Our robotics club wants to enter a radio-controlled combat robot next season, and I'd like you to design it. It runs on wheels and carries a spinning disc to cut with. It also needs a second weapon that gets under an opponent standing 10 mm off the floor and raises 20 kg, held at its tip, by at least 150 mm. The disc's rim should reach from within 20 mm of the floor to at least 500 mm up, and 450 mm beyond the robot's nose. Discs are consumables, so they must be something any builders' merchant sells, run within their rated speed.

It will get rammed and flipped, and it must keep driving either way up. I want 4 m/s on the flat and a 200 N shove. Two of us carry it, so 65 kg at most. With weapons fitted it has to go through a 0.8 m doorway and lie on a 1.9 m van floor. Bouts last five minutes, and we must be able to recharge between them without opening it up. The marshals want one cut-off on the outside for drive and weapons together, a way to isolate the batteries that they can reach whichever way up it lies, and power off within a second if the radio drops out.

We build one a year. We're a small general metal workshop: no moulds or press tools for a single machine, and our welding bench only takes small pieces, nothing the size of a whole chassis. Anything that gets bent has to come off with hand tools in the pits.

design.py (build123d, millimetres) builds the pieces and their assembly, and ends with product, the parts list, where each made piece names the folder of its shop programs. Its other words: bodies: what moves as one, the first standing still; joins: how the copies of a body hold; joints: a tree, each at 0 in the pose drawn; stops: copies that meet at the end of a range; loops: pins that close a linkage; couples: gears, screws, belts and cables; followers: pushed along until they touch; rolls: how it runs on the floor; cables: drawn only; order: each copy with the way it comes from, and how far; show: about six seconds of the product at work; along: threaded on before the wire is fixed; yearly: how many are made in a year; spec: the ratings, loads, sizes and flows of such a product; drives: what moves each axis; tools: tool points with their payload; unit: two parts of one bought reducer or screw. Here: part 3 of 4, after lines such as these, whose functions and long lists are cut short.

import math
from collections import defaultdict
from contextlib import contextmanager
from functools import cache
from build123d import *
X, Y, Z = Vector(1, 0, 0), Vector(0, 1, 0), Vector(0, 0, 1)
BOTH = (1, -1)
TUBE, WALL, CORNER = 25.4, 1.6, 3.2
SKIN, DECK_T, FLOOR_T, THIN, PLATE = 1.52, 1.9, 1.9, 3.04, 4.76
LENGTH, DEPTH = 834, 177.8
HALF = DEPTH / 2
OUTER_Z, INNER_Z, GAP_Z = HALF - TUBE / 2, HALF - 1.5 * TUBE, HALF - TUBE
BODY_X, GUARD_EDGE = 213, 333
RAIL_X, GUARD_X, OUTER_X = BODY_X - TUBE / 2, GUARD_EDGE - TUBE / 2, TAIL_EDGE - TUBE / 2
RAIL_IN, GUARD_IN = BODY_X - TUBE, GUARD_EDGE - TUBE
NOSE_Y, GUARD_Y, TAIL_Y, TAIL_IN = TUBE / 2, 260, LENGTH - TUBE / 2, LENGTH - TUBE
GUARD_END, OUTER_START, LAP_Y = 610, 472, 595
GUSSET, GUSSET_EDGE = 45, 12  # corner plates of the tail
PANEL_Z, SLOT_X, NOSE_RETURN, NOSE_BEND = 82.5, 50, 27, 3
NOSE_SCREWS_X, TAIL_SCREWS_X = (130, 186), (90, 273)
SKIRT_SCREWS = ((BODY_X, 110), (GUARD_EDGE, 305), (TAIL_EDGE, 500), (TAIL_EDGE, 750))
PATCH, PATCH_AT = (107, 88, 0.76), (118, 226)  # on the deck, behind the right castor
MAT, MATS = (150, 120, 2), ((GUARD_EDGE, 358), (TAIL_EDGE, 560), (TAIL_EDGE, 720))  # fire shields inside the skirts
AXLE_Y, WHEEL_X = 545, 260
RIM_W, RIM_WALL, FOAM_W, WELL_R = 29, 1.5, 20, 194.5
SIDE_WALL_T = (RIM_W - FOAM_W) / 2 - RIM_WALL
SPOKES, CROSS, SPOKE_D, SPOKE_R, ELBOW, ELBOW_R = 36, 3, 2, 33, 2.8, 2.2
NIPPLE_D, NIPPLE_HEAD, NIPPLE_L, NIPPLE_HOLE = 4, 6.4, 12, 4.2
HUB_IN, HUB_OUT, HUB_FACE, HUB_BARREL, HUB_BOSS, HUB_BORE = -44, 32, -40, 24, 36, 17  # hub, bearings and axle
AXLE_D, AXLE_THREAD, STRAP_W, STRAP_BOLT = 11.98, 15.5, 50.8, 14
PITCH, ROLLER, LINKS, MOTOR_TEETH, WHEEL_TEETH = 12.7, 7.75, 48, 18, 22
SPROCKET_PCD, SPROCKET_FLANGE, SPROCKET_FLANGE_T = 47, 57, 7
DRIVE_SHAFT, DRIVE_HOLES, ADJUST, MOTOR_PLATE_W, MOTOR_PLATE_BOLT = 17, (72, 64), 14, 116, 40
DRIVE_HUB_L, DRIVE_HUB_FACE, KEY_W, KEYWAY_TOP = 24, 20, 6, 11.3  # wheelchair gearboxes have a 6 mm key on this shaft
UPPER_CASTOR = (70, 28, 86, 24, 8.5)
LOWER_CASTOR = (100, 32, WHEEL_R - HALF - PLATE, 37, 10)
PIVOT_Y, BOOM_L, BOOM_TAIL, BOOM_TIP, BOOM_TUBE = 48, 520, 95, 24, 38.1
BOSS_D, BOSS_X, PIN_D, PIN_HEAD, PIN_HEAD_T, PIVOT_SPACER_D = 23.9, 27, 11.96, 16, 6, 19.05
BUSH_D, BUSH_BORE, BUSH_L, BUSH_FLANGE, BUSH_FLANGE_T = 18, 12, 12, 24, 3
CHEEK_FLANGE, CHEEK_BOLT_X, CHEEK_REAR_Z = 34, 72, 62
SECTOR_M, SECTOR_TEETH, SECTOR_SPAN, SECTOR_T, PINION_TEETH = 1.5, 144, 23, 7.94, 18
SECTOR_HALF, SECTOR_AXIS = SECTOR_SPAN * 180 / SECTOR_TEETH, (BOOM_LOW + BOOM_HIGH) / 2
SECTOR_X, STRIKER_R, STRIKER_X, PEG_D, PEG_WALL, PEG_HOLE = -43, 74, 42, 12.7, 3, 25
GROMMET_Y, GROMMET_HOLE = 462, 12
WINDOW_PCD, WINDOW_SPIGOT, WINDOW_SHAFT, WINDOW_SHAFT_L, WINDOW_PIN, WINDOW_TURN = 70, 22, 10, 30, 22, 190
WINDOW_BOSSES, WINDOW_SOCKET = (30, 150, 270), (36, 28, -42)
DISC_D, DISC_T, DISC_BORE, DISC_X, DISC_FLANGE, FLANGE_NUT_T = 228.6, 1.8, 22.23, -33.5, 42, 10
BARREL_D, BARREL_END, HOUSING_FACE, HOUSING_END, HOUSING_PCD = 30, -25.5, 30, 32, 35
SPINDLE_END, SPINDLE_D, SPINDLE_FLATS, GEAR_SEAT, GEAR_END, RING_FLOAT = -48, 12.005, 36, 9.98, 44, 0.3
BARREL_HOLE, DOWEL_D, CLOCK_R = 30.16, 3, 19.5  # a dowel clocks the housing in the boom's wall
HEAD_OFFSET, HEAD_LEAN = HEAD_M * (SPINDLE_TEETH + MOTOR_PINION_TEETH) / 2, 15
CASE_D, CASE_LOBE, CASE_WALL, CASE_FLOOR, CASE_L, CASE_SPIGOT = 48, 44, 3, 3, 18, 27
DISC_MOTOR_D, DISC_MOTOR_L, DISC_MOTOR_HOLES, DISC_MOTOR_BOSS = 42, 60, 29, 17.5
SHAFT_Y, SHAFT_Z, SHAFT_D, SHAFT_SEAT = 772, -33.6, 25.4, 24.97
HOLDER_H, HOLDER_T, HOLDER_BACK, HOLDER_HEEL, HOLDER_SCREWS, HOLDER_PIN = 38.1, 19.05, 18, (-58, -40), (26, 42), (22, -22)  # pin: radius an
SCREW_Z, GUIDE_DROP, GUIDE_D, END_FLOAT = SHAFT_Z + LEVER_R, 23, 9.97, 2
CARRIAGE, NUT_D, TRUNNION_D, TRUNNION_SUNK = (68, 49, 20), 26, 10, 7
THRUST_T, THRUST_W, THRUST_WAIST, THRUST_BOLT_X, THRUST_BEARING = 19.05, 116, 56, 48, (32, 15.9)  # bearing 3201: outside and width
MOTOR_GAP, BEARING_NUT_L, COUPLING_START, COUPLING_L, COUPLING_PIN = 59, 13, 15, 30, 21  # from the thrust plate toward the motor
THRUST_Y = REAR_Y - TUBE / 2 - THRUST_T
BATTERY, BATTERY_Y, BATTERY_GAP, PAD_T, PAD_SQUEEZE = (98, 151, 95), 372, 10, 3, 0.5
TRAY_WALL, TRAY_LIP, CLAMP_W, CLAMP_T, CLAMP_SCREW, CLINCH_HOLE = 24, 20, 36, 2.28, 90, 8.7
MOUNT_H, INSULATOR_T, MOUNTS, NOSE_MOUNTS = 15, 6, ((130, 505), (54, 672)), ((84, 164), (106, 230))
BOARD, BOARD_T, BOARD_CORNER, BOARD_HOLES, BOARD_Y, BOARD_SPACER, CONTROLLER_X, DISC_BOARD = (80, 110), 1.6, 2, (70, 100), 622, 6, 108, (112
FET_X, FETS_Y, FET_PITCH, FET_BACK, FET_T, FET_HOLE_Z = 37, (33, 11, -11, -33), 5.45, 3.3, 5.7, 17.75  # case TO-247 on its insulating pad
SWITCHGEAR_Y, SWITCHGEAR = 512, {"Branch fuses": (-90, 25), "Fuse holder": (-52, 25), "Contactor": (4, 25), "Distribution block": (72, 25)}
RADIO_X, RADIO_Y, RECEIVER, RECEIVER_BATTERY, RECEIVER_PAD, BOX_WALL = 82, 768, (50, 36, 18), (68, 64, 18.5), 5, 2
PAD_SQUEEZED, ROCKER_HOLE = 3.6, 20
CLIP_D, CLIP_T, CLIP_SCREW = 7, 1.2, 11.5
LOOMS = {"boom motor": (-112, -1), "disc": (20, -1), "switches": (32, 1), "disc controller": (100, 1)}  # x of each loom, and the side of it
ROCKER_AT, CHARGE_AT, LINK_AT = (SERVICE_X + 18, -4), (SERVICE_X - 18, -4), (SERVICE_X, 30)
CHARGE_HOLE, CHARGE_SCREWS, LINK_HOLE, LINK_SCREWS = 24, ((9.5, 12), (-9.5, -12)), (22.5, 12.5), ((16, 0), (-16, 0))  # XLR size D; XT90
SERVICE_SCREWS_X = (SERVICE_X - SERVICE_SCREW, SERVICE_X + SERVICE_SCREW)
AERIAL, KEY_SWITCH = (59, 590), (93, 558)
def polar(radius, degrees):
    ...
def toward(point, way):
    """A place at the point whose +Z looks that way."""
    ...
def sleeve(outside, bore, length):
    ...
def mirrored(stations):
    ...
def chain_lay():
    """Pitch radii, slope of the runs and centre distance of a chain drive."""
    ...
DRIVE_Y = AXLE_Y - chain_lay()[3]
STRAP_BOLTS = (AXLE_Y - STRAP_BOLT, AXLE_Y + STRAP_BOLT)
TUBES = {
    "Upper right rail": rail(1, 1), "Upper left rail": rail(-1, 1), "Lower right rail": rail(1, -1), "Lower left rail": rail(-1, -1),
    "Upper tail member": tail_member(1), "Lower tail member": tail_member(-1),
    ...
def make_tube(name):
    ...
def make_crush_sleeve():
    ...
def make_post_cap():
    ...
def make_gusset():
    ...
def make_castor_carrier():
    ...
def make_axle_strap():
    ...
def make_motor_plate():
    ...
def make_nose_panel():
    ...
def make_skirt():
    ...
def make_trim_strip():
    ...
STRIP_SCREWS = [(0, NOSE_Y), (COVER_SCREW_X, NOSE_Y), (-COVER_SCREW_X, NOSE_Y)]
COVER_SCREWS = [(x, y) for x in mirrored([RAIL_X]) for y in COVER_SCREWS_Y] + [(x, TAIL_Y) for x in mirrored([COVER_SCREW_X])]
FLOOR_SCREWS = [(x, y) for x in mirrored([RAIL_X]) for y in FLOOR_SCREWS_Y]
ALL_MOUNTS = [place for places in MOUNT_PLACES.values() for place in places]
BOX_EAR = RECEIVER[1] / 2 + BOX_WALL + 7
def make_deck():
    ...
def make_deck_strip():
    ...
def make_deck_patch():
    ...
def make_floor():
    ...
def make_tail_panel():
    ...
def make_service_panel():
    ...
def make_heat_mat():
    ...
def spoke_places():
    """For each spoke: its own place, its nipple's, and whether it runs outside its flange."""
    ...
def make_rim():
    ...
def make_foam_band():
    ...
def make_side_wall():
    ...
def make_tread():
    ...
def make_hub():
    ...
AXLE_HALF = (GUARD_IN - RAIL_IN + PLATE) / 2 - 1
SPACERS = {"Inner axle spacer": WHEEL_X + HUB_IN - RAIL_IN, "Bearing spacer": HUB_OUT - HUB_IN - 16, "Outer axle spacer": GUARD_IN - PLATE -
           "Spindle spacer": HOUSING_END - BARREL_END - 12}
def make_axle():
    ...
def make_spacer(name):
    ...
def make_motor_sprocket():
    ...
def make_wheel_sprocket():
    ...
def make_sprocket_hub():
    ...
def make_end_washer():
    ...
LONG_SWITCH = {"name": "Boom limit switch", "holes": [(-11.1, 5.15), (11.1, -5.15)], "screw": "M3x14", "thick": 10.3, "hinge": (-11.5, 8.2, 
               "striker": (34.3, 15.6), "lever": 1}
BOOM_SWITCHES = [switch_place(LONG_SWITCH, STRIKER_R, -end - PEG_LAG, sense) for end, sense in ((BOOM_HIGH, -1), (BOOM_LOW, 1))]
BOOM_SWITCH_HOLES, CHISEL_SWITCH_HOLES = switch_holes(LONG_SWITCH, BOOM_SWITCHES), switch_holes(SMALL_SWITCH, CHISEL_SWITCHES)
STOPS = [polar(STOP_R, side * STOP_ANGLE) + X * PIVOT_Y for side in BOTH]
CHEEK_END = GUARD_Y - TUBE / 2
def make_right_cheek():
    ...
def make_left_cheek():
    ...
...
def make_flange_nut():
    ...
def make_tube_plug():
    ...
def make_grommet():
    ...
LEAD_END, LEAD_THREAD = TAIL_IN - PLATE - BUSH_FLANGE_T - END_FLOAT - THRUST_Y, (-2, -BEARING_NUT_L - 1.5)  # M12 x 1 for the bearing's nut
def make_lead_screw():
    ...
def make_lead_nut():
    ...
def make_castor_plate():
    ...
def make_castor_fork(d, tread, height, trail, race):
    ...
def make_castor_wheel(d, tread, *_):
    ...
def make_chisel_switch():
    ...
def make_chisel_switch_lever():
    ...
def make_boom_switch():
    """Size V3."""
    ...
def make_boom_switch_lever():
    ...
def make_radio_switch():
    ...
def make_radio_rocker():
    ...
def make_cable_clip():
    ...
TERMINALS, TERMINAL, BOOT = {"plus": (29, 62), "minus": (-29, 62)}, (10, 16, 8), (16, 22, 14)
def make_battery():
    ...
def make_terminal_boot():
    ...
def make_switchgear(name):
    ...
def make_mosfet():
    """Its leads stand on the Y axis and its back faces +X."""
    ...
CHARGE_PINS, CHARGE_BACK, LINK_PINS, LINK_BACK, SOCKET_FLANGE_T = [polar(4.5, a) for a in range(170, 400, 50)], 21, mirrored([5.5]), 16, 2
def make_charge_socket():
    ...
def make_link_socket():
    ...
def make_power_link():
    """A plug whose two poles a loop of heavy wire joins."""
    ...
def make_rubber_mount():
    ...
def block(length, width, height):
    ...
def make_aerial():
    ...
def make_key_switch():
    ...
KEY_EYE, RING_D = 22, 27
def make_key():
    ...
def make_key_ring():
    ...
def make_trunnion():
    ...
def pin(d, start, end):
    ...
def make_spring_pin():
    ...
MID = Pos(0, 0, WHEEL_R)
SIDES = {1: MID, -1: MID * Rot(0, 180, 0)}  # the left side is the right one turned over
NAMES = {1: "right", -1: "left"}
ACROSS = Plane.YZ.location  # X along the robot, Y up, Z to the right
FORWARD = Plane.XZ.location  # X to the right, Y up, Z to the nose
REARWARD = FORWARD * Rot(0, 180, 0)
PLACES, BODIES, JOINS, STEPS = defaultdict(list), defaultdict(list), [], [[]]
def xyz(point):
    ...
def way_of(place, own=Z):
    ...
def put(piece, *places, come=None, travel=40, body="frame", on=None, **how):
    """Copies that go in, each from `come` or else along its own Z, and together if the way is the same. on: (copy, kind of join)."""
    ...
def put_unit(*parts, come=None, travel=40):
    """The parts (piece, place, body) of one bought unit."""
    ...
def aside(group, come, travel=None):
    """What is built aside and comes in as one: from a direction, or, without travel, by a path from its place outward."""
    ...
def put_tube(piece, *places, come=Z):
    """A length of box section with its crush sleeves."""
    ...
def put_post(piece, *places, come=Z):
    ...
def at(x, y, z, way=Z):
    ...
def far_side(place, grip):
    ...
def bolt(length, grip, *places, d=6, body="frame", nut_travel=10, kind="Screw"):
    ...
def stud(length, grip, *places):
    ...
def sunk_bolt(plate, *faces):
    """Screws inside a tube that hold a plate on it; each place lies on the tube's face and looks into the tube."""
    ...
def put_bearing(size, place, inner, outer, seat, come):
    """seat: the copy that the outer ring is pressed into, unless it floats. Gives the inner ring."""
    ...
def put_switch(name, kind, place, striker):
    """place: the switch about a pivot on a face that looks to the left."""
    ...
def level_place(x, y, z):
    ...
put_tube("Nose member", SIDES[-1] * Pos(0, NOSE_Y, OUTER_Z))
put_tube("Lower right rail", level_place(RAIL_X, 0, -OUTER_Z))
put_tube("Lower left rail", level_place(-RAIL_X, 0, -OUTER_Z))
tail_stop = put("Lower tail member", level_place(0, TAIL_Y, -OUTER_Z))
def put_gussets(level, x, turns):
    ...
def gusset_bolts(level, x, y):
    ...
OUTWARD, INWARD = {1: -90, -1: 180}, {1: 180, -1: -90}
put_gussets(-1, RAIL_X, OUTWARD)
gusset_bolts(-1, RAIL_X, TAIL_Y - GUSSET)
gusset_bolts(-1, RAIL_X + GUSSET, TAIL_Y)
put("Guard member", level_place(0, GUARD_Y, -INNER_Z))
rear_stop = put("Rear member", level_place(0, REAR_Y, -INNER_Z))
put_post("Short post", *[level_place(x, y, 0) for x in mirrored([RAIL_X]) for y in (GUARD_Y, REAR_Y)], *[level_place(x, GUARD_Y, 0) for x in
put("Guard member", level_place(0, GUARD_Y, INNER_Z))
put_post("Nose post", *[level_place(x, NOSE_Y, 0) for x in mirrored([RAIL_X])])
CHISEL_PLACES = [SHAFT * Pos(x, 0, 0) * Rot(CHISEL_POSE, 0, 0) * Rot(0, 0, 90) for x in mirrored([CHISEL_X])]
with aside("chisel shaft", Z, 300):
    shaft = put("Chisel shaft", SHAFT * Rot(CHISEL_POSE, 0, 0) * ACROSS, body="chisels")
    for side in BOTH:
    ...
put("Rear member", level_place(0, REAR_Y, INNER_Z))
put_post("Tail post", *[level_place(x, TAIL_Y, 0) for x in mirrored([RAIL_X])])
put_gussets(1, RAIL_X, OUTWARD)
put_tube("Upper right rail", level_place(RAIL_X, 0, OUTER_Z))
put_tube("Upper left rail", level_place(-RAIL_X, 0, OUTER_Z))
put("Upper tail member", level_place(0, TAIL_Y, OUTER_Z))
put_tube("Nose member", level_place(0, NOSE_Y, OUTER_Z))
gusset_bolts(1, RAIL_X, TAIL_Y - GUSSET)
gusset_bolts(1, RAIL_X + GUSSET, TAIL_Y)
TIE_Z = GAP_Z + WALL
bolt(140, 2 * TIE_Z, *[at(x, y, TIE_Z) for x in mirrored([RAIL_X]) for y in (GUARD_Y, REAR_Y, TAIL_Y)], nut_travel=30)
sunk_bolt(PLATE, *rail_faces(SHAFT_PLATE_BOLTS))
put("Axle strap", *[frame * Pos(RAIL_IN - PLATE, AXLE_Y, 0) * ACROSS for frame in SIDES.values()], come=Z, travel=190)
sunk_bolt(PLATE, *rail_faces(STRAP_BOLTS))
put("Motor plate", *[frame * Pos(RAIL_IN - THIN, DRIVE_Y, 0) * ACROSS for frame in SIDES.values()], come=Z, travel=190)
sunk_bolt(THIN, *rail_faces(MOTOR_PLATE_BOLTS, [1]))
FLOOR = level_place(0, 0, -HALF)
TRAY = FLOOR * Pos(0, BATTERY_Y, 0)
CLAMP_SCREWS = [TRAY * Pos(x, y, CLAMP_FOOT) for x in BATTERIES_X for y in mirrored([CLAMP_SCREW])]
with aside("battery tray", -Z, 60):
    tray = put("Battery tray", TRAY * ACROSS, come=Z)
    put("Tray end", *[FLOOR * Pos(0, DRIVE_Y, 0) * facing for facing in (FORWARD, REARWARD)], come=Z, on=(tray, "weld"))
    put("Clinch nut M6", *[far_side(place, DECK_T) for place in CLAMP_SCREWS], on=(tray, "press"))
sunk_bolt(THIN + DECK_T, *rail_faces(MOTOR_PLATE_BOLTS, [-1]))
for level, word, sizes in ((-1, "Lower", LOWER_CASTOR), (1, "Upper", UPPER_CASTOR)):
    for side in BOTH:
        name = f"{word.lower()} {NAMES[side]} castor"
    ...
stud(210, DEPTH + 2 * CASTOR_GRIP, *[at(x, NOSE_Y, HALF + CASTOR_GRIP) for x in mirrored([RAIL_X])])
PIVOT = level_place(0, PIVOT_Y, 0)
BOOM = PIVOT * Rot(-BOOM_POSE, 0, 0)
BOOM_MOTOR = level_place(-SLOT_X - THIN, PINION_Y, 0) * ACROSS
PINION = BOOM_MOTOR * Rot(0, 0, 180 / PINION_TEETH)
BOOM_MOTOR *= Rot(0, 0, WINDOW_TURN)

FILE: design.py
with aside("cheeks", Z, 190):
    put("Left cheek", SIDES[-1], come=Z)
    posts = put("Stop post", *[at(0, p.X, p.Y, X) for p in STOPS])
    stop_rubbers = [put("Stop rubber", at(-STOP_L / 2, p.X, p.Y, X), travel=110, on=(post, "press")) for p, post in zip(STOPS, posts)]
    put("Screw M6x16", *[at(-SLOT_X - THIN, p.X, p.Y, -X) for p in STOPS])
    boom_motor = put_unit(("Window motor", BOOM_MOTOR, "frame"), ("Window motor shaft", PINION, "boom pinion"), come=-X, travel=45)
    put("Button screw M6x16", *[BOOM_MOTOR * Pos(polar(WINDOW_PCD / 2, a) + Z * THIN) for a in WINDOW_BOSSES])
    pinion = put("Boom pinion", PINION, body="boom pinion")
    put("Spring pin", PINION * toward((10, 0, WINDOW_PIN), X), body="boom pinion", on=(pinion, "press"))
    with aside("right cheek", X, 30):
        put("Right cheek", MID)
        for name, place in zip(("boom up", "boom down"), BOOM_SWITCHES):
            put_switch(name, LONG_SWITCH, PIVOT * Pos(SLOT_X, 0, 0) * ACROSS * place, "Striker screw-1")
    put("Screw M6x16", *[at(SLOT_X + THIN, p.X, p.Y, X) for p in STOPS])
sunk_bolt(THIN, *[at(x, TUBE, z, -Y) for x in mirrored([CHEEK_BOLT_X]) for z in mirrored([OUTER_Z])])
sunk_bolt(THIN, *[at(x, CHEEK_END, z, Y) for x in mirrored([CHEEK_BOLT_X]) for z in mirrored([INNER_Z])])

# Boom with its head
HEAD = BOOM * Pos(0, -BOOM_L, 0) * ACROSS * Rot(0, 0, 90 + HEAD_LEAN)
LID = HEAD * Pos(0, 0, HOUSING_FACE + CASE_L)
DISC_MOTOR = LID * Pos(HEAD_OFFSET, 0, PLATE) * Rot(180, 0, 0)
SECTOR = BOOM * ACROSS * Pos(0, 0, SECTOR_X) * Rot(0, 0, SECTOR_AXIS)
with aside("boom", [(0, -5, 0), (0, 0, 14), (0, -140, 0)]):
    boom = put("Boom", BOOM, body="boom")
    boss = put("Pivot boss", BOOM * ACROSS, travel=60, body="boom", on=(boom, "weld"))
    put("Bush 12", *[BOOM * toward((side * BOSS_X, 0, 0), X * side) for side in BOTH], body="boom", on=(boss, "press"))
    with aside("sector", -X, 90):
        sector = put("Boom sector", SECTOR, body="boom sector")
        put("Sector hub", SECTOR * Pos(0, 0, -SLOT_X - SECTOR_X), body="boom sector", on=(sector, "press"))
        peg = put("Striker sleeve", SECTOR * Pos(PEG_PLACE + Z * SECTOR_T), body="boom sector")
        put("Striker screw", SECTOR * Pos(PEG_PLACE + Z * (STRIKER_X - SECTOR_X)), travel=95, body="boom sector")
    put("Grommet", BOOM * toward((BOOM_TUBE / 2, -GROMMET_Y, 0), X), body="boom", on=(boom, "snap"))
    put("Cable bung", BOOM * Pos(0, BOOM_TAIL, 0) * FORWARD, come=way_of(BOOM, Y), body="boom", on=(boom, "glue"))
    housing = put("Spindle housing", HEAD, travel=50, body="boom")
    put("Dowel 3x12", HEAD * Pos(CLOCK_PIN + Z * (BOOM_TUBE / 2 - WALL - 0.5)), body="boom", on=(housing, "press"))
    put("Housing nut", far_side(HEAD, BOOM_TUBE / 2), body="boom")
    put("Tube plug", BOOM * toward((0, -BOOM_L - BOOM_TIP, 0), -Y), body="boom", on=(boom, "press"))
    inner_rings = [put_bearing(6901, HEAD * Pos(0, 0, BARREL_END), "disc", "boom", housing, -X)]
    put("Spindle spacer", HEAD * Pos(0, 0, BARREL_END + 6), travel=65, body="disc")
    inner_rings.append(put_bearing(6901, HEAD * Pos(0, 0, HOUSING_END - 6), "disc", "boom", None, X))
    spindle = put("Spindle", HEAD, come=-X, travel=85, body="disc")
    JOINS.extend([ring, spindle, "press"] for ring in inner_rings)
    put("Key 3x3", HEAD * Location(Plane((SPINDLE_KEY[3], 0, SPINDLE_KEY[2]), x_dir=Z, z_dir=X)), travel=6, body="disc")
    gear_case = put("Gear case", HEAD * Pos(0, 0, HOUSING_FACE), body="boom")
    put("Dowel 3x12", *[LID * Pos(x, y, -8) for x, y in LID_DOWELS], body="boom", on=(gear_case, "press"))
    put("Button screw M3x8", *[HEAD * Pos(polar(HOUSING_PCD / 2, a) + Z * (HOUSING_FACE + CASE_FLOOR)) for a in range(45, 360, 90)], body="boom")
    spindle_gear = put("Spindle gear", HEAD, body="disc")
    put("Gear washer", HEAD * Pos(0, 0, GEAR_END), body="disc")
    put("Button screw M3x8", HEAD * Pos(0, 0, GEAR_END + SKIN), body="disc")
    with aside("disc motor", X, 30):
        disc_motor = put_unit(("Disc motor", DISC_MOTOR, "boom"), ("Disc motor shaft", DISC_MOTOR * Pos(0, 0, -19.9), "disc rotor"))
        put("Motor lid", LID, come=-X, body="boom")
        put("Button screw M4x10", *[far_side(LID * Pos(HEAD_OFFSET, y, 0), 0) for y in mirrored([DISC_MOTOR_HOLES / 2])], body="boom")
        motor_pinion = put("Motor pinion", HEAD * Pos(HEAD_OFFSET, 0, GEAR_FACE - 0.3), come=-X, body="disc rotor", on=(disc_motor[1], "press"))
    put("Screw M3x10", *[LID * Pos(x, y, PLATE) for x, y in LID_SCREWS], body="boom")
put("Pivot spacer", PIVOT * toward((SLOT_X, 0, 0), -X), come=-Y, travel=70)
put("Pivot pin", PIVOT * toward((SLOT_X + THIN, 0, 0), -X), come=X, travel=123)
put("Washer M10", PIVOT * toward((-SLOT_X - THIN, 0, 0), -X), travel=18)
put("Lock nut M10", PIVOT * toward((-SLOT_X - THIN - 2, 0, 0), -X), travel=18)

# Lead screw unit of the chisels
THRUST = level_place(0, THRUST_Y, SCREW_Z) * FORWARD
LEAD_SCREW, NUT = far_side(THRUST, 0), level_place(0, SHAFT_Y, SCREW_Z) * FORWARD
CHISEL_MOTOR = THRUST * Pos(0, 0, MOTOR_GAP) * Rot(0, 180, 0)
with aside("tail strap", [(0, -10, 0), (0, 0, 190)]):
    strap = put("Tail strap", level_place(0, TAIL_IN, 0) * FORWARD)
    put("Bush 10", level_place(0, TAIL_IN - PLATE, SCREW_Z) * FORWARD, on=(strap, "press"))
sunk_bolt(PLATE, *[at(0, TAIL_IN, z, Y) for z in mirrored([OUTER_Z])])
with aside("lead screw unit", -Y, 140):
    thrust_plate = put("Thrust plate", level_place(0, THRUST_Y + THRUST_T, 0) * FORWARD)
    put_bearing(3201, LEAD_SCREW, "lead screw", "frame", thrust_plate, -Y)
    put("Guide rod", at(0, THRUST_Y + THRUST_T, SCREW_Z - GUIDE_DROP, Y), on=(thrust_plate, "press"))
    put("Bearing keeper", THRUST)
    put("Bearing nut", THRUST, body="lead screw")
    put("Motor standoff", *[THRUST * Pos(polar(WINDOW_PCD / 2, a) + Z * PLATE) for a in WINDOW_BOSSES])
    with aside("chisel motor", -Y, 60):
        chisel_motor = put_unit(("Window motor", CHISEL_MOTOR, "frame"), ("Window motor shaft", CHISEL_MOTOR, "lead screw"))
        coupling = put("Coupling", THRUST * Pos(0, 0, COUPLING_START), come=Y, body="lead screw")
        put("Spring pin", THRUST * toward((10, 0, MOTOR_GAP - WINDOW_PIN), X), body="lead screw", on=(coupling, "press"))
    put("Screw M6x80", *[far_side(THRUST * Pos(polar(WINDOW_PCD / 2, a)), THRUST_T - THRUST_SUNK) for a in WINDOW_BOSSES], travel=95)
    with aside("carriage", Y, 160):
        carriage = put("Carriage", NUT, body="carriage")
        put("Guide bush", NUT * Pos(0, -GUIDE_DROP, -7.5), body="carriage", on=(carriage, "press"))
        lead_parts = put_unit(("Lead screw nut", far_side(NUT, 0), "carriage"), ("Lead screw", LEAD_SCREW, "lead screw"), come=Y, travel=135)
        JOINS.append([lead_parts[0], carriage, "glue"])  # retaining compound; the flange takes the load
    put("Spring pin", THRUST * toward((10, 0, COUPLING_PIN), X), body="lead screw", on=(coupling, "press"))
for level in BOTH:
    bolt(30, WALL + THRUST_T, *[at(x, THRUST_Y + THRUST_T + WALL, level * INNER_Z, Y) for x in mirrored([THRUST_BOLT_X])])
put("Trunnion", *[NUT * toward((side * TRUNNION_X, 0, 0), X * side) for side in BOTH], travel=32, body="carriage")

# Service panel
ROCKER, CHARGE, LINK = [level_place(x, TAIL_IN, z) * REARWARD for x, z in (ROCKER_AT, CHARGE_AT, LINK_AT)]
with aside("service panel", [(0, -6, 0), (0, 0, 190)]):
    service_panel = put("Service panel", level_place(0, TAIL_IN, 0) * FORWARD)
    put("Charge socket", CHARGE)
    link_socket = put("Link socket", LINK)
    bolt(10, SOCKET_FLANGE_T + DECK_T, *[place * Pos(x, y, SOCKET_FLANGE_T) for place, screws in ((CHARGE, CHARGE_SCREWS), (LINK, LINK_SCREWS)) for x, y in screws], d=3)
for level in BOTH:
    put("Bright tapping screw", *[at(x, TAIL_IN - DECK_T, level * OUTER_Z, -Y) for x in SERVICE_SCREWS_X])
radio_switch = put_unit(("Radio switch", ROCKER, "frame"), ("Radio rocker", ROCKER, "rocker"))
JOINS.append([radio_switch[0], service_panel, "snap"])

# Gearmotors with their sprockets
DRIVES = {}
MOTOR_PHASE = math.degrees(math.atan2(chain_pins()[0].Y, chain_pins()[0].X))
WHEEL_PIN = max(chain_pins(), key=lambda p: p.X) - X * chain_lay()[3]
WHEEL_PHASE = math.degrees(math.atan2(WHEEL_PIN.Y, WHEEL_PIN.X))
for side, frame in SIDES.items():
    body, face = f"{NAMES[side]} motor shaft", frame * Pos(RAIL_IN - THIN, DRIVE_Y, 0) * ACROSS
    hub = face * Rot(0, 0, MOTOR_PHASE) * Pos(0, 0, DRIVE_SHOULDER)
    motor = put_unit(("Gearmotor", face, "frame"), ("Gearmotor shaft", face * Rot(0, 0, MOTOR_PHASE), body), come=X * -side, travel=45)
    holes = [face * hole * Pos(0, 0, THIN) for hole in GridLocations(*DRIVE_HOLES, 2, 2).local_locations]
    put("Washer M6", *holes)
    put("Screw M6x16", *[hole * Pos(0, 0, 1.6) for hole in holes])
    put("Key 6x6", hub * Location(Plane((5, 0, DRIVE_HUB_L / 2), x_dir=Z, z_dir=X)), travel=10, body=body)
    put("Sprocket hub", hub, body=body)
    sprocket = put("Motor sprocket", hub * Pos(0, 0, DRIVE_HUB_FACE), body=body)
    put("Button screw M5x10", *[hub * Pos(polar(SPROCKET_PCD / 2, a) + Z * (DRIVE_HUB_FACE + THIN)) for a in range(0, 360, 90)], body=body)
    put("End washer", hub * Pos(0, 0, DRIVE_HUB_L), body=body)
    put("Screw M6x16", hub * Pos(0, 0, DRIVE_HUB_L + THIN), body=body)
    DRIVES[side] = {"face": face, "motor": motor, "motor sprocket": sprocket}

# Wheel guards
RAIL_ENDS = [(frame, level) for frame in SIDES.values() for level in BOTH]
for level in BOTH:
    put_tube("Guard rail", *[frame * Pos(GUARD_X, 0, side * level * OUTER_Z) for side, frame in SIDES.items()], come=Z * level)
    put_tube("Outer rail", *[frame * Pos(OUTER_X, 0, side * level * OUTER_Z) for side, frame in SIDES.items()], come=Z * level)
    put_gussets(level, OUTER_X, INWARD)
    gusset_bolts(level, OUTER_X - GUSSET, TAIL_Y)
    bolt(40, TUBE + THIN, *[at(x, TAIL_Y - GUSSET, level * HALF, Z * level) for x in mirrored([OUTER_X])])
put_post("Tail post", *[level_place(x, TAIL_Y, 0) for x in mirrored([OUTER_X])], come=Y)
bolt(140, 2 * TIE_Z, *[at(x, TAIL_Y, TIE_Z) for x in mirrored([OUTER_X])], nut_travel=30)
stud(195, DEPTH, *[at(x, GUARD_Y, HALF) for x in mirrored([GUARD_X])])
put("Axle strap", *[frame * Pos(GUARD_IN - PLATE, AXLE_Y, 0) * ACROSS for frame in SIDES.values()], come=Z, travel=190)
for stations, grip in ((STRAP_BOLTS, WALL + TUBE + PLATE), ([LAP_Y], WALL + TUBE)):
    bolt(40, grip, *[frame * toward((GUARD_EDGE + WALL, y, level * OUTER_Z), X) for frame, level in RAIL_ENDS for y in stations])

# Wheels and chains
for side, frame in SIDES.items():
    body, axis = f"{NAMES[side]} wheel", frame * Pos(0, AXLE_Y, 0) * ACROSS
    wheel = axis * Pos(0, 0, WHEEL_X) * Rot(0, 0, WHEEL_PHASE)
    with aside(body, Z, 320):
        hub = put("Hub", wheel, body=body)
        for piece, outside in (("Outer spoke", True), ("Inner spoke", False)):
            put(piece, *[wheel * spoke for spoke, _, out in spoke_places() if out == outside], come=Z, body=body, in_place="threaded")
        rim = put("Rim", wheel, body=body)
        put("Nipple", *[wheel * nipple for _, nipple, _ in spoke_places()], travel=20, body=body)
        foam = put("Foam band", wheel, body=body, on=(rim, "glue"), in_place="wound")
        walls = [put("Side wall", wheel * Pos(0, 0, z - SIDE_WALL_T / 2), body=body, on=(rim, "glue"), in_place="wound") for z in mirrored([(FOAM_W + SIDE_WALL_T) / 2])]
        tread = put("Tread", wheel, body=body, on=(foam, "glue"), in_place="wound")
        JOINS.extend([wall, other, "glue"] for wall in walls for other in (foam, tread))
        put_bearing(6001, wheel * Pos(0, 0, HUB_IN), "frame", body, hub, X * -side)
        put("Bearing spacer", wheel * Pos(0, 0, HUB_IN + 8), travel=75)
        put_bearing(6001, wheel * Pos(0, 0, HUB_OUT - 8), "frame", body, hub, X * side)
        sprocket = put("Wheel sprocket", wheel * Pos(0, 0, HUB_FACE - THIN), come=X * -side, body=body)
        put("Button screw M5x10", *[far_side(wheel * Pos(polar(SPROCKET_PCD / 2, a)), THIN - HUB_FACE) for a in range(0, 360, 90)], body=body)
    put("Inner axle spacer", axis * Pos(0, 0, RAIL_IN), come=way_of(wheel, polar(1, 45)), travel=60)
    put("Outer axle spacer", axis * Pos(0, 0, WHEEL_X + HUB_OUT), come=Y, travel=60)
    put("Axle", axis * Pos(0, 0, (RAIL_IN - PLATE + GUARD_IN) / 2), travel=150)
    ends = [axis * Pos(0, 0, GUARD_IN), far_side(axis, PLATE - RAIL_IN)]
    put("Washer M10", *ends, travel=20)
    put("Lock nut M10", *[end * Pos(0, 0, 2) for end in ends], travel=20)
    chain = put("Chain", frame * Pos(WHEEL_X + HUB_FACE - THIN / 2, DRIVE_Y, 0) * ACROSS, in_place="wound")
    DRIVES[side].update({"wheel": wheel, "tread": tread, "wheel sprocket": sprocket, "chain": chain})

# Floor with the electrics on it
EQUIPMENT_TOP = FLOOR * Pos(0, 0, MOUNT_H + INSULATOR_T)
BOARDS = {name: EQUIPMENT_TOP * place * Pos(0, 0, BOARD_SPACER) for name, place in BOARD_PLACES.items()}
BATTERIES = {side: TRAY * Pos(x, 0, DECK_T + PAD_T) for side, x in zip(BOTH, BATTERIES_X)}


def put_controller(board):
    controller = put("Speed controller", board)
    put("MOSFET", *[board * Pos(FET_X, y, BOARD_T) for y in FETS_Y], on=(controller, "solder"))
    put("Heat sink", board * Pos(SINK_X, 0, -BOARD_SPACER))
    put("Button screw M3x12", *[board * toward((SINK_X - FET_T, y, BOARD_T + FET_HOLE_Z), -X) for y in FETS_Y], travel=14)

with aside("floor", -Z, 200):
    floor = put("Floor", FLOOR * Pos(0, 0, -FLOOR_T))
    put("Rubber mount", *[FLOOR * Pos(p) for p in ALL_MOUNTS])
    put("Button screw M4x6", *[far_side(FLOOR * Pos(p), FLOOR_T) for p in ALL_MOUNTS])
    for plate, (_, _, boards) in INSULATORS.items():
        with aside(plate.lower(), Z, 30):
            put(plate, FLOOR * Pos(0, 0, MOUNT_H))
            put("Board spacer", *[EQUIPMENT_TOP * place for place in board_screws(plate)])
            for name in boards:
                if name == "relays":
                    put("Relay board", BOARDS[name])
                else:
                    put_controller(BOARDS[name])
            put("Screw M3x10", *[far_side(EQUIPMENT_TOP * place, INSULATOR_T) for place in sink_screws(plate)])
            put("Tapping screw 2.9x16", *[EQUIPMENT_TOP * place * Pos(0, 0, BOARD_SPACER + BOARD_T) for place in board_screws(plate)])
    for name, (x, _) in SWITCHGEAR.items():
        put(name, EQUIPMENT_TOP * Pos(x, SWITCHGEAR_Y, 0))
    put("Tapping screw 2.9x13", *[EQUIPMENT_TOP * place * Pos(0, 0, 4) for place in SWITCHGEAR_SCREWS], travel=60)
    put("Button screw M4x10", *[EQUIPMENT_TOP * Pos(p) for p in ALL_MOUNTS])
    RADIO, RADIO_BATTERY = [FLOOR * Pos(x, RADIO_Y, 0) for x in mirrored([RADIO_X])]
    put("Receiver pad", RADIO, on=(floor, "glue"))
    put("Receiver", RADIO * Pos(0, 0, PAD_SQUEEZED))
    put("Receiver pad", RADIO * Pos(0, 0, BOX_ROOM[2] - RECEIVER_PAD))
    put("Receiver box", RADIO)
    bolt(12, 3 + FLOOR_T, *[RADIO * Pos(0, y, 3) for y in mirrored([BOX_EAR])], d=4)
    holder_pad = put("Holder pad", RADIO_BATTERY, on=(floor, "glue"))
    put("Receiver battery", RADIO_BATTERY * Pos(0, 0, PAD_T), on=(holder_pad, "glue"))
put("Bright tapping screw", *[far_side(FLOOR * Pos(p), FLOOR_T) for p in STRIP_SCREWS + COVER_SCREWS + FLOOR_SCREWS])
put("Battery pad", *[place * Pos(0, 0, -PAD_T) for place in BATTERIES.values()], travel=190, on=(tray, "glue"))
batteries = put("Battery", *BATTERIES.values(), travel=190)
put("Battery spacer", *[FLOOR * Pos(-BATTERY_GAP / 2, BATTERY_Y + y, BATTERY[2] / 2) * ACROSS for y in mirrored([BATTERY[1] / 3])], come=Z, travel=190, on=(batteries[0], "glue"))
for (side, place), battery in zip(BATTERIES.items(), batteries):
    with aside(f"{NAMES[side]} battery clamp", Z, 170):
        clamp = put("Battery clamp", place * Pos(0, 0, -DECK_T - PAD_T) * ACROSS, come=Z)
        put("Clamp pad", place * Pos(0, 0, BATTERY[2] - PAD_SQUEEZE), come=-Z, travel=90, on=(clamp, "glue"))
    put("Terminal boot", *[place * Pos(*point, BATTERY[2]) for point in TERMINALS.values()], on=(battery, "press"))
put("Screw M6x12", *[place * Pos(0, 0, CLAMP_T) for place in CLAMP_SCREWS], travel=160)

# Panels, deck and disc
put("Tail panel", level_place(0, LENGTH + DECK_T, 0) * FORWARD, come=way_of(CHISEL_PLACES[0], X), travel=300)
put("Bright tapping screw", *[at(x, LENGTH + DECK_T, z, Y) for x in mirrored(TAIL_SCREWS_X) for z in mirrored([OUTER_Z])])
CLIPS = [level_place(x, GUARD_Y, GAP_Z) * Rot(0, 0, 90 - 90 * side) for x, side in LOOMS.values()]
put("Cable clip", *CLIPS)
put("Bright tapping screw", *[clip * Pos(CLIP_SCREW, 0, 2 * CLIP_T) for clip in CLIPS])
for side, frame in SIDES.items():
    with aside(f"{NAMES[side]} skirt", X * side, 60):
        skirt = put("Skirt", frame)
        put("Heat mat", *[frame * Pos(x - MAT[2], y, 0) * ACROSS for x, y in MATS], come=X * -side, on=(skirt, "glue"))
    put("Nose panel", frame, come=X * side)
put("Trim strip", MID, come=X)
for side in BOTH:
    for level in BOTH:
        trimmed = side > 0 > level
        put("Painted tapping screw", *[at(side * x, -SKIN * (1 + trimmed), level * OUTER_Z, -Y) for x in NOSE_SCREWS_X],
            *[at(side * (x + SKIN * (1 + (trimmed and x == BODY_X))), y, level * OUTER_Z, X * side) for x, y in SKIRT_SCREWS])
DECK = level_place(0, 0, HALF + DECK_T)
KEY = DECK * Pos(KEY_SWITCH)
with aside("deck", Z, 60):
    deck = put("Deck", DECK * Pos(0, 0, -DECK_T))
    put("Deck patch", DECK * Pos(PATCH_AT), on=(deck, "glue"))
    put("Aerial", DECK * Pos(AERIAL))
    put("Aerial nut", far_side(DECK * Pos(AERIAL), DECK_T))
    key_switch = put_unit(("Key switch", KEY, "frame"), ("Key", KEY, "key"))
    put("Key switch nut", far_side(KEY, DECK_T))
    put("Key ring", KEY * Pos(0, 0, KEY_EYE + RING_D / 2) * FORWARD, body="key", on=(key_switch[1], "linked"), in_place="opened")
put("Deck strip", DECK)
put("Deck washer", DECK * Pos(*STRIP_SCREWS[0], DECK_T))
put("Bright tapping screw", DECK * Pos(*STRIP_SCREWS[0], DECK_T + 1))
put("Painted tapping screw", *[DECK * Pos(x, y, DECK_T) for x, y in STRIP_SCREWS[1:]], *[DECK * Pos(p) for p in COVER_SCREWS])
disc = put("Cutting disc", HEAD * Pos(0, 0, DISC_X), come=-X, body="disc")
put("Flange nut", far_side(HEAD, DISC_T - DISC_X), body="disc")
put("Power link", LINK, travel=60, on=(link_socket, "press"))  # its sprung contacts grip it


def copies(piece, shape):
    return [place * shape for place in PLACES[piece]]


if __name__ == "__main__":
    assembly = Compound(children=[
        *copies("Nose member", make_tube("Nose member")),  # Nose member
        *copies("Guard member", make_tube("Guard member")),  # Guard member
        *copies("Rear member", make_tube("Rear member")),  # Rear member
        *copies("Upper right rail", make_tube("Upper right rail")),  # Upper right rail
        *copies("Upper left rail", make_tube("Upper left rail")),  # Upper left rail
        *copies("Lower right rail", make_tube("Lower right rail")),  # Lower right rail
        *copies("Lower left rail", make_tube("Lower left rail")),  # Lower left rail
        *copies("Upper tail member", make_tube("Upper tail member")),  # Upper tail member
        *copies("Lower tail member", make_tube("Lower tail member")),  # Lower tail member
        *copies("Guard rail", make_tube("Guard rail")),  # Guard rail
        *copies("Outer rail", make_tube("Outer rail")),  # Outer rail
        *copies("Nose post", make_tube("Nose post")),  # Nose post
        *copies("Short post", make_tube("Short post")),  # Short post
        *copies("Tail post", make_tube("Tail post")),  # Tail post
        *copies("Boom", make_tube("Boom")),  # Boom
        *copies("Crush sleeve", make_crush_sleeve()),  # Crush sleeve
        *copies("Post cap", make_post_cap()),  # Post cap
        *copies("Gusset", make_gusset()),  # Gusset
        *copies("Castor carrier", make_castor_carrier()),  # Castor carrier
        *copies("Axle strap", make_axle_strap()),  # Axle strap
        *copies("Motor plate", make_motor_plate()),  # Motor plate
        *copies("Nose panel", make_nose_panel()),  # Nose panel
        *copies("Skirt", make_skirt()),  # Skirt
        *copies("Trim strip", make_trim_strip()),  # Trim strip
        *copies("Deck", make_deck()),  # Deck
        *copies("Deck strip", make_deck_strip()),  # Deck strip
        *copies("Deck patch", make_deck_patch()),  # Deck patch
        *copies("Floor", make_floor()),  # Floor
        *copies("Tail panel", make_tail_panel()),  # Tail panel
        *copies("Service panel", make_service_panel()),  # Service panel
        *copies("Heat mat", make_heat_mat()),  # Heat mat
        *copies("Foam band", make_foam_band()),  # Foam band
        *copies("Side wall", make_side_wall()),  # Side wall
        *copies("Tread", make_tread()),  # Tread
        *copies("Hub", make_hub()),  # Hub
        *copies("Axle", make_axle()),  # Axle
        *copies("Inner axle spacer", make_spacer("Inner axle spacer")),  # Inner axle spacer
        *copies("Bearing spacer", make_spacer("Bearing spacer")),  # Bearing spacer
        *copies("Outer axle spacer", make_spacer("Outer axle spacer")),  # Outer axle spacer
        *copies("Spindle spacer", make_spacer("Spindle spacer")),  # Spindle spacer
        *copies("Motor sprocket", make_motor_sprocket()),  # Motor sprocket
        *copies("Wheel sprocket", make_wheel_sprocket()),  # Wheel sprocket
        *copies("Sprocket hub", make_sprocket_hub()),  # Sprocket hub
        *copies("End washer", make_end_washer()),  # End washer
        *copies("Right cheek", make_right_cheek()),  # Right cheek
        *copies("Left cheek", make_left_cheek()),  # Left cheek
        *copies("Pivot boss", make_pivot_boss()),  # Pivot boss
        *copies("Pivot pin", make_pivot_pin()),  # Pivot pin
        *copies("Pivot spacer", make_pivot_spacer()),  # Pivot spacer
        *copies("Boom sector", make_boom_sector()),  # Boom sector
        *copies("Sector hub", make_sector_hub()),  # Sector hub
        *copies("Boom pinion", make_boom_pinion()),  # Boom pinion
        *copies("Stop post", make_stop_post()),  # Stop post
        *copies("Stop rubber", make_stop_rubber()),  # Stop rubber
        *copies("Striker sleeve", make_striker_sleeve()),  # Striker sleeve
        *copies("Spindle housing", make_spindle_housing()),  # Spindle housing
        *copies("Spindle", make_spindle()),  # Spindle
        *copies("Spindle gear", make_spindle_gear()),  # Spindle gear
        *copies("Gear washer", make_gear_washer()),  # Gear washer
        *copies("Motor pinion", make_motor_pinion()),  # Motor pinion
        *copies("Gear case", make_gear_case()),  # Gear case
        *copies("Motor lid", make_motor_lid()),  # Motor lid
        *copies("Chisel", make_chisel()),  # Chisel
        *copies("Chisel holder", make_chisel_holder()),  # Chisel holder
        *copies("Chisel shaft", make_chisel_shaft()),  # Chisel shaft
        *copies("Chisel lever", make_chisel_lever()),  # Chisel lever
        *copies("Shaft plate", make_shaft_plate()),  # Shaft plate
        *copies("Thrust plate", make_thrust_plate()),  # Thrust plate
        *copies("Tail strap", make_tail_strap()),  # Tail strap
        *copies("Guide rod", make_guide_rod()),  # Guide rod
        *copies("Carriage", make_carriage()),  # Carriage
        *copies("Coupling", make_coupling()),  # Coupling
        *copies("Bearing keeper", make_bearing_keeper()),  # Bearing keeper
        *copies("Cable bung", make_cable_bung()),  # Cable bung
        *copies("Motor standoff", make_motor_standoff()),  # Motor standoff
        *copies("Battery tray", make_battery_tray()),  # Battery tray
        *copies("Tray end", make_tray_end()),  # Tray end
        *copies("Battery clamp", make_battery_clamp()),  # Battery clamp
        *copies("Battery pad", make_battery_pad()),  # Battery pad
        *copies("Battery spacer", make_battery_spacer()),  # Battery spacer
        *copies("Clamp pad", make_clamp_pad()),  # Clamp pad
        *copies("Equipment plate", make_insulator("Equipment plate")),  # Equipment plate
        *copies("Nose plate", make_insulator("Nose plate")),  # Nose plate
        *copies("Heat sink", make_heat_sink()),  # Heat sink
        *copies("Speed controller", make_speed_controller()),  # Speed controller
        *copies("Relay board", make_relay_board()),  # Relay board
        *copies("Receiver box", make_receiver_box()),  # Receiver box
        *copies("Receiver pad", make_receiver_pad()),  # Receiver pad
        *copies("Holder pad", make_holder_pad()),  # Holder pad
        *copies("Rim", make_rim()),  # Rim
        *copies("Outer spoke", make_spoke(True)),  # Outer spoke
        *copies("Inner spoke", make_spoke(False)),  # Inner spoke
        *copies("Nipple", make_nipple()),  # Nipple
        *copies("Chain", make_chain()),  # Chain
        *copies("Gearmotor", make_gearmotor()),  # Gearmotor
        *copies("Gearmotor shaft", make_gearmotor_shaft()),  # Gearmotor shaft
        *copies("Window motor", make_window_motor()),  # Window motor
        *copies("Window motor shaft", make_window_motor_shaft()),  # Window motor shaft
        *copies("Disc motor", make_disc_motor()),  # Disc motor
        *copies("Disc motor shaft", pin(5, 0, 36.9)),  # Disc motor shaft
        *copies("Cutting disc", make_disc()),  # Cutting disc
        *copies("Flange nut", make_flange_nut()),  # Flange nut
        *copies("Tube plug", make_tube_plug()),  # Tube plug
        *copies("Grommet", make_grommet()),  # Grommet
        *copies("Lead screw", make_lead_screw()),  # Lead screw
        *copies("Lead screw nut", make_lead_nut()),  # Lead screw nut
        *copies("Upper castor plate", make_castor_plate()),  # Upper castor plate
        *copies("Upper castor fork", make_castor_fork(*UPPER_CASTOR)),  # Upper castor fork
        *copies("Upper castor wheel", make_castor_wheel(*UPPER_CASTOR)),  # Upper castor wheel
        *copies("Lower castor plate", make_castor_plate()),  # Lower castor plate
        *copies("Lower castor fork", make_castor_fork(*LOWER_CASTOR)),  # Lower castor fork
        *copies("Lower castor wheel", make_castor_wheel(*LOWER_CASTOR)),  # Lower castor wheel
        *copies("Chisel limit switch", make_chisel_switch()),  # Chisel limit switch
        *copies("Chisel limit switch lever", make_chisel_switch_lever()),  # Chisel limit switch lever
        *copies("Boom limit switch", make_boom_switch()),  # Boom limit switch
        *copies("Boom limit switch lever", make_boom_switch_lever()),  # Boom limit switch lever
        *copies("Radio switch", make_radio_switch()),  # Radio switch
        *copies("Radio rocker", make_radio_rocker()),  # Radio rocker
        *copies("Cable clip", make_cable_clip()),  # Cable clip
        *copies("Branch fuses", make_switchgear("Branch fuses")),  # Branch fuses
        *copies("Battery", make_battery()),  # Battery
        *copies("Terminal boot", make_terminal_boot()),  # Terminal boot
        *copies("Fuse holder", make_switchgear("Fuse holder")),  # Fuse holder
        *copies("Contactor", make_switchgear("Contactor")),  # Contactor
        *copies("Distribution block", make_switchgear("Distribution block")),  # Distribution block
        *copies("Charge socket", make_charge_socket()),  # Charge socket
        *copies("Link socket", make_link_socket()),  # Link socket
        *copies("Power link", make_power_link()),  # Power link
        *copies("MOSFET", make_mosfet()),  # MOSFET
        *copies("Rubber mount", make_rubber_mount()),  # Rubber mount
        *copies("Receiver", block(*RECEIVER)),  # Receiver
        *copies("Receiver battery", block(*RECEIVER_BATTERY)),  # Receiver battery
        *copies("Aerial", make_aerial()),  # Aerial
        *copies("Aerial nut", hexagon_nut(8, 13, 4)),  # Aerial nut
        *copies("Key switch", make_key_switch()),  # Key switch
        *copies("Key", make_key()),  # Key
        *copies("Key switch nut", hexagon_nut(12, 14, 2)),  # Key switch nut
        *copies("Key ring", make_key_ring()),  # Key ring
        *copies("Bearing 6001 outer ring", outer_ring(28, 17.1, 8)),  # Bearing 6001 outer ring
        *copies("Bearing 6001 inner ring", inner_ring(17.1, 8)),  # Bearing 6001 inner ring
        *copies("Bearing 6901 outer ring", outer_ring(24, 15.8, 6)),  # Bearing 6901 outer ring
        *copies("Bearing 6901 inner ring", inner_ring(15.8, 6)),  # Bearing 6901 inner ring
        *copies("Bearing 3201 outer ring", outer_ring(THRUST_BEARING[0], 17.7, THRUST_BEARING[1])),  # Bearing 3201 outer ring
        *copies("Bearing 3201 inner ring", inner_ring(17.7, THRUST_BEARING[1])),  # Bearing 3201 inner ring
        *copies("Bearing nut", make_bearing_nut()),  # Bearing nut
        *copies("Bush 12", flanged_bush(BUSH_BORE, BUSH_D, BUSH_L, BUSH_FLANGE)),  # Bush 12
        *copies("Bush 10", flanged_bush(10, 16, 8, 22)),  # Bush 10
        *copies("Guide bush", sleeve(12, 10, 15)),  # Guide bush
        *copies("Key 3x3", parallel_key(*SPINDLE_KEY[:2])),  # Key 3x3
        *copies("Key 6x6", parallel_key(KEY_W, 20)),  # Key 6x6
        *copies("Housing nut", hexagon_nut(BARREL_D, 36, 5)),  # Housing nut
        *copies("Striker pin", pin(6, 0, 40)),  # Striker pin
        *copies("Dowel 3x12", pin(DOWEL_D, 0, 12)),  # Dowel 3x12
        *copies("Spring pin", make_spring_pin()),  # Spring pin
        *copies("Trunnion", make_trunnion()),  # Trunnion
        *copies("Board spacer", sleeve(6, 3.2, BOARD_SPACER)),  # Board spacer
        *copies("Striker screw", cap_screw(6, 90)),  # Striker screw
        *copies("Screw M2x10", cap_screw(2, 10)),  # Screw M2x10
        *copies("Screw M3x10", cap_screw(3, 10)),  # Screw M3x10
        *copies("Screw M3x14", cap_screw(3, 14)),  # Screw M3x14
        *copies("Screw M4x12", cap_screw(4, 12)),  # Screw M4x12
        *copies("Screw M6x12", cap_screw(6, 12)),  # Screw M6x12
        *copies("Screw M6x16", cap_screw(6, 16)),  # Screw M6x16
        *copies("Screw M6x30", cap_screw(6, 30)),  # Screw M6x30
        *copies("Screw M6x40", cap_screw(6, 40)),  # Screw M6x40
        *copies("Screw M6x80", cap_screw(6, 80)),  # Screw M6x80
        *copies("Screw M6x140", cap_screw(6, 140)),  # Screw M6x140
        *copies("Bright screw M6x16", cap_screw(6, 16)),  # Bright screw M6x16
        *copies("Bright screw M6x40", cap_screw(6, 40)),  # Bright screw M6x40
        *copies("Studding M6x195", pin(6, -195, 0)),  # Studding M6x195
        *copies("Studding M6x210", pin(6, -210, 0)),  # Studding M6x210
        *copies("Screw M8x25", cap_screw(8, 25)),  # Screw M8x25
        *copies("Screw M8x50", cap_screw(8, 50)),  # Screw M8x50
        *copies("Button screw M3x8", button_screw(3, 8)),  # Button screw M3x8
        *copies("Button screw M3x12", button_screw(3, 12)),  # Button screw M3x12
        *copies("Button screw M4x6", button_screw(4, 6)),  # Button screw M4x6
        *copies("Button screw M4x10", button_screw(4, 10)),  # Button screw M4x10
        *copies("Button screw M5x10", button_screw(5, 10)),  # Button screw M5x10
        *copies("Button screw M6x16", button_screw(6, 16)),  # Button screw M6x16
        *copies("Bright tapping screw", tapping_screw(4.2, 13)),  # Bright tapping screw
        *copies("Painted tapping screw", tapping_screw(4.2, 13)),  # Painted tapping screw
        *copies("Tapping screw 2.9x13", tapping_screw(2.9, 13)),  # Tapping screw 2.9x13
        *copies("Tapping screw 2.9x16", tapping_screw(2.9, 16)),  # Tapping screw 2.9x16
        *copies("Lock nut M3", lock_nut(3)),  # Lock nut M3
        *copies("Lock nut M4", lock_nut(4)),  # Lock nut M4
        *copies("Lock nut M6", lock_nut(6)),  # Lock nut M6
        *copies("Lock nut M8", lock_nut(8)),  # Lock nut M8
        *copies("Lock nut M10", lock_nut(10)),  # Lock nut M10
        *copies("Clinch nut M6", make_clinch_nut()),  # Clinch nut M6
        *copies("Washer M6", sleeve(12, 6.4, 1.6)),  # Washer M6
        *copies("Washer M10", sleeve(20, 10.5, 2)),  # Washer M10
        *copies("Deck washer", sleeve(12, 4.3, 1)),  # Deck washer
    ])


# ---------------------------------------------------------------- product

def thread(male, d, pitch, start, end):
    return {"male": male, "d": d, "pitch": pitch, "from": xyz(start), "to": xyz(end)}


def tapped(d, pitch, depth, *mouths):
    """Each mouth is a place that looks out of its hole."""
    return [thread(False, d, pitch, mouth, mouth * Pos(0, 0, -depth)) for mouth in mouths]


def circle_of(pcd, angles, z=0):
    return [Pos(polar(pcd / 2, a) + Z * z) for a in angles]


def made(names, material, finish, **more):
    return {name: {"folder": name.lower().replace(" ", "_"), "material": material, "finish": finish, **more} for name in names.split(", ")}


def bought(name, grams, material, finish, **more):
    return {"bought": name, "grams": grams, "material": material, "finish": finish, **more}


STEEL, C45, SHEET, ALLOY = "mild steel S235", "steel C45", "aluminium 5052-H32", "aluminium 6061-T6"
BLACK, YELLOW, BRIGHT, BLACKENED = "#151517 paint", "#e0c040 paint", "bright steel", "blackened steel"
QUARTERS, DIAGONALS = range(0, 360, 90), range(45, 360, 90)
GEARMOTOR = "wheelchair worm gear motor 24 V 180 W, 18:1, 237 rpm"
WINDOW_MOTOR = "car window motor with worm gearbox 12 V 25 W, 74 rpm, 10 N m stall"
DISC_MOTOR_NAME = "brushed DC motor 775, 24 V 300 W, 15000 rpm without load"
LEAD_SET = "lead screw Tr16x8 with bronze nut, ends machined"
THRUST_BEARING_NAME = "double-row angular contact ball bearing 3201 2RS, 12 x 32 x 15.9, C0 5.6 kN"
LINK_NAME = "removable power link XT90, 90 A: panel socket and loop plug"
MICROSWITCH, LONG_MICROSWITCH = "lever limit switch 20 x 10, 5 A, with solder tags", "lever limit switch V3, long lever 50 mm, 5 A"
ROCKER_SWITCH = "round rocker switch, hole 20, on-off, 6 A 250 V"
KEY_SWITCH_NAME = "key switch M12, on-off, 24 V 2 A, with key"
CASTOR_NAMES = {"Upper": "swivel castor with plate, rubber wheel 70", "Lower": "wheelchair swivel castor with plate, grey rubber wheel 100"}

PIECES = {
    **made(", ".join(TUBES), STEEL, BLACK),
    **made("Post cap, Gusset, Motor plate, Left cheek, Pivot boss, Chisel lever", STEEL, BLACK),
    **made("Castor carrier, Axle strap, Tail strap", ALLOY, BLACK),
    **made("Chisel shaft, Rear member", "structural steel S355", BLACK),  # they carry the stall of the chisels' drive
    **made("Right cheek", STEEL, BLACK, threads=tapped(3, 0.5, THIN, *[toward((SLOT_X, PIVOT_Y + y, z), -X) for y, z in BOOM_SWITCH_HOLES])),
    **made("Shaft plate", STEEL, BLACK, threads=tapped(2, 0.4, PLATE, *[Pos(SHAFT_Y + y, SHAFT_Z + z, PLATE) for y, z in CHISEL_SWITCH_HOLES])),
    **made("Nose panel, Skirt, Deck, Deck strip, Deck patch", SHEET, YELLOW),
    **made("Trim strip, Floor, Tail panel, Service panel, Battery tray, Tray end, Battery clamp", SHEET, "aluminium"),
    **made("Heat mat", "silicone", "#d8d4c8 rubber"),
    **made("Foam band", "foam", "black foam"),
    **made("Tread, Side wall", "rubber NR", "#a89c84 rubber"),
    **made("Hub", ALLOY, "aluminium", threads=tapped(5, 0.8, SPROCKET_FLANGE_T, *circle_of(SPROCKET_PCD, QUARTERS, HUB_FACE + SPROCKET_FLANGE_T))),
    **made("Axle", C45, BRIGHT, threads=[thread(True, 10, 1.5, Z * side * (AXLE_HALF + AXLE_THREAD), Z * side * (AXLE_HALF + 2.5)) for side in BOTH]),
    **made(", ".join(SPACERS) + ", End washer, Gear washer, Crush sleeve, Striker sleeve, Motor standoff", STEEL, BRIGHT),
    **made("Motor sprocket, Wheel sprocket, Boom pinion, Spindle gear, Motor pinion, Guide rod, Coupling", C45, BRIGHT),
    **made("Sprocket hub", C45, BRIGHT, threads=tapped(5, 0.8, SPROCKET_FLANGE_T, *circle_of(SPROCKET_PCD, QUARTERS, DRIVE_HUB_FACE))),
    **made("Pivot pin", C45, BRIGHT, threads=[thread(True, 10, 1.5, Z * PIVOT_PIN[0][1], Z * PIVOT_PIN[2][1])]),
    **made("Pivot spacer, Sector hub", "brass C360", "brass"),
    **made("Boom sector", C45, BLACKENED, threads=tapped(6, 1, SECTOR_T, Pos(PEG_PLACE + Z * SECTOR_T))),
    **made("Stop post", ALLOY, "aluminium", threads=tapped(6, 1, STOP_THREAD, *[toward(Z * side * SLOT_X, Z * side) for side in BOTH])),
    **made("Stop rubber, Cable bung, Battery pad, Battery spacer, Clamp pad", "rubber NR", "black rubber"),
    **made("Spindle housing", ALLOY, BLACK,
           threads=[thread(True, BARREL_D, 1.5, Z * BARREL_END, Z * (BARREL_END + BARREL_THREAD)), *tapped(3, 0.5, HOUSING_THREAD, *circle_of(HOUSING_PCD, DIAGONALS, HOUSING_FACE))]),
    **made("Spindle", C45, BLACKENED, threads=[thread(True, 14, 2, Z * SPINDLE_END, Z * NOSE_THREAD_END), *tapped(3, 0.5, SPINDLE_THREAD, Pos(0, 0, SPINDLE_TAIL[0][1]))]),
    **made("Gear case", ALLOY, BLACK, threads=tapped(3, 0.5, CASE_THREAD, *[Pos(x, y, CASE_L) for x, y in LID_SCREWS])),
    **made("Motor lid", ALLOY, BLACK),
    **made("Chisel", "tool steel O1", BRIGHT),
    **made("Chisel holder", ALLOY, "aluminium", threads=tapped(8, 1.25, HOLDER_THREAD, *[toward((x, HOLDER_H / 2, HOLDER_T / 2), Y) for x in HOLDER_SCREWS])),
    **made("Thrust plate, Bearing keeper", ALLOY, "aluminium"),
    **made("Carriage", ALLOY, "aluminium", threads=tapped(8, 1.25, TRUNNION_X - NUT_D / 2, *[toward(X * side * TRUNNION_X, X * side) for side in BOTH])),
    **made("Equipment plate, Nose plate, Receiver box", "ABS", "grey plastic"),
    **made("Heat sink", "aluminium 6063-T6", "aluminium", threads=tapped(3, 0.5, SINK_THREAD, *SINK_MOUTHS)),
    **made("Speed controller, Relay board", "FR4", "green plastic"),
    **made("Receiver pad, Holder pad", "foam", "grey foam"),

    "Rim": bought("bicycle rim 20 inch, ETRTO 406 x 26, 36 holes, aluminium, black", 420, "aluminium 6063-T6", BLACK),
    "Outer spoke": bought("bicycle spoke 2 x 181, black", 4.6, "stainless steel 304", BLACK, flexible=True, threads=spoke_thread(True)),
    "Inner spoke": bought("bicycle spoke 2 x 181, black", 4.6, "stainless steel 304", BLACK, flexible=True, threads=spoke_thread(False)),
    "Nipple": bought("spoke nipple 2 x 12", 1, "brass", BLACK, threads=tapped(SPOKE_D, 0.45, NIPPLE_L, Pos(0, 0, 1.5))),
    "Chain": bought(f"roller chain 081, 1/2 x 1/8 inch, {LINKS} links with joining link", 170, "steel", BLACKENED),
    "Gearmotor": bought(GEARMOTOR, 3100, "cast aluminium and steel", BLACK, threads=tapped(6, 1, 16, *GridLocations(*DRIVE_HOLES, 2, 2).local_locations)),

    "Gearmotor shaft": bought(GEARMOTOR, 125, "steel", BRIGHT, threads=tapped(6, 1, 16, Pos(0, 0, DRIVE_SHOULDER + DRIVE_HUB_L - 0.5))),
    "Window motor": bought(WINDOW_MOTOR, 520, "steel and plastic", "zinc steel", threads=tapped(6, 1, 16, *circle_of(WINDOW_PCD, WINDOW_BOSSES))),
    "Window motor shaft": bought(WINDOW_MOTOR, 35, "steel", BRIGHT),
    "Disc motor": bought(DISC_MOTOR_NAME, 330, "steel", BLACK, threads=tapped(4, 0.7, 6, *circle_of(DISC_MOTOR_HOLES, (90, 270)))),
    "Disc motor shaft": bought(DISC_MOTOR_NAME, 5.7, "steel", BRIGHT),
    "Cutting disc": bought("diamond cutting disc for metal EN 13236, steel core 1.8, 230 x 2.8 x 22.23, 6650 rpm", 600, "steel", BRIGHT),
    "Flange nut": bought("angle grinder flange nut M14", 75, "steel", BLACKENED, threads=tapped(14, 2, FLANGE_NUT_T, Pos(0, 0, FLANGE_NUT_T))),
    "Tube plug": bought("ribbed tube plug for 38.1 square tube", 6, "LDPE", "black plastic"),
    "Grommet": bought("rubber grommet for hole 12, bore 8, sheet 1.6", 0.7, "rubber", "black rubber"),
    "Lead screw": bought(LEAD_SET, 195, "steel C45", BRIGHT, threads=[thread(True, 12, 1, Z * LEAD_THREAD[1], Z * LEAD_THREAD[0])]),
    "Bearing nut": bought("bearing lock nut M12x1 with collar and set screw, hexagon 19", 17, "steel", BLACKENED, threads=tapped(12, 1, 8, Pos(0, 0, BEARING_NUT_L))),
    "Bearing 3201 outer ring": bought(THRUST_BEARING_NAME, 38, "bearing steel 100Cr6", BRIGHT),
    "Bearing 3201 inner ring": bought(THRUST_BEARING_NAME, 17, "bearing steel 100Cr6", BRIGHT),
    "Lead screw nut": bought(LEAD_SET, 70, "bronze", "bronze"),
    "Upper castor plate": bought(CASTOR_NAMES["Upper"], 150, "steel", BLACK),
    "Upper castor fork": bought(CASTOR_NAMES["Upper"], 170, "steel", BLACK),
    "Upper castor wheel": bought(CASTOR_NAMES["Upper"], 110, "rubber", "black rubber"),
    "Lower castor plate": bought(CASTOR_NAMES["Lower"], 150, "steel", BLACK),
    "Lower castor fork": bought(CASTOR_NAMES["Lower"], 240, "steel", BLACK),
    "Lower castor wheel": bought(CASTOR_NAMES["Lower"], 230, "rubber", "#8a8a84 rubber"),
    "Chisel limit switch": bought(MICROSWITCH, 1.6, "pbt", "black plastic"),
    "Chisel limit switch lever": bought(MICROSWITCH, 0.15, "stainless steel 301", "stainless steel"),
    "Boom limit switch": bought(LONG_MICROSWITCH, 6.1, "pbt", "black plastic"),
    "Boom limit switch lever": bought(LONG_MICROSWITCH, 1, "stainless steel 304", "stainless steel"),
    "Radio switch": bought(ROCKER_SWITCH, 4.1, "pa6", "black plastic"),
    "Radio rocker": bought(ROCKER_SWITCH, 1.6, "pc", "black plastic"),
    "Cable clip": bought("nylon P-clip 7 mm, 10 wide, M4, black", 0.7, "pa6", "black plastic"),
    "Battery": bought("high-rate sealed lead-acid battery 12 V 12 Ah, 151 x 98 x 95, M5 screw terminals, 180 A for 5 s", 3800, "ABS", "dark grey plastic"),
    "Terminal boot": bought("insulating boot for an M5 battery terminal", 4, "rubber", "black rubber"),
    "Fuse holder": bought("two-way strip fuse holder 32 V with cover and fuses 80 A and 25 A", 60, "PA6", "black plastic"),
    "Branch fuses": bought("three-way blade fuse holder 32 V with cover and fuses 3 A, 5 A and 5 A", 30, "PA6", "black plastic"),
    "Contactor": bought("double-pole contactor 48 V DC 100 A with terminal cover, coil 24 V 6 W with diode", 270, "PA6", "black plastic"),
    "Distribution block": bought("fused distribution block with cover, 3 bars of 6 terminals, 48 V 150 A, outlet fuses 40 A, 40 A and 30 A", 150, "PA6", "black plastic"),
    "Link socket": bought(LINK_NAME, 12, "PA6", "yellow plastic"),
    "Power link": bought(LINK_NAME, 14, "PA6", "red plastic"),
    "Charge socket": bought("XLR panel socket, size D, 5 female contacts, 50 V 7.5 A", 22, "PA6", "black plastic"),
    "MOSFET": bought("MOSFET IRFP4468, TO-247, 100 V 195 A, 2.6 milliohm, with insulating pad", 6, "epoxy and copper", "black plastic"),
    "Rubber mount": bought("rubber bobbin mount 15 x 15, tapped M4 at both ends", 7, "rubber and steel", "black rubber", threads=tapped(4, 0.7, 6.5, Pos(0, 0, MOUNT_H), Rot(180, 0, 0))),
    "Receiver": bought("five-channel 40 MHz radio receiver with failsafe, 4.8 V 15 mA", 32, "ABS", "black plastic"),
    "Receiver battery": bought("receiver battery 4.8 V 2 Ah, four NiMH AA cells in a box with resettable fuse", 135, "ABS", "black plastic"),
    "Aerial": bought("whip aerial 40 MHz on an insulated base, stud M8", 30, "steel and ABS", "black plastic", threads=[thread(True, 8, 1, Z * (-DECK_T - 10), Z * 0)]),
    "Aerial nut": bought("thin panel nut M8x1, hexagon 13, 4 thick, brass", 3.46, "brass", "nickel", threads=tapped(8, 1, 4, Pos(0, 0, 4))),
    "Key switch": bought(KEY_SWITCH_NAME, 16, "zinc", "chrome", threads=[thread(True, 12, 1, Z * -14, Z * 0)]),
    "Key": bought(KEY_SWITCH_NAME, 8, "brass", "nickel"),
    "Key switch nut": bought("thin panel nut M12x1, hexagon 14, 2 thick, brass", 1.1, "brass", "nickel", threads=tapped(12, 1, 2, Pos(0, 0, 2))),
    "Key ring": bought("split key ring 28", 1.2, "spring steel", "nickel"),
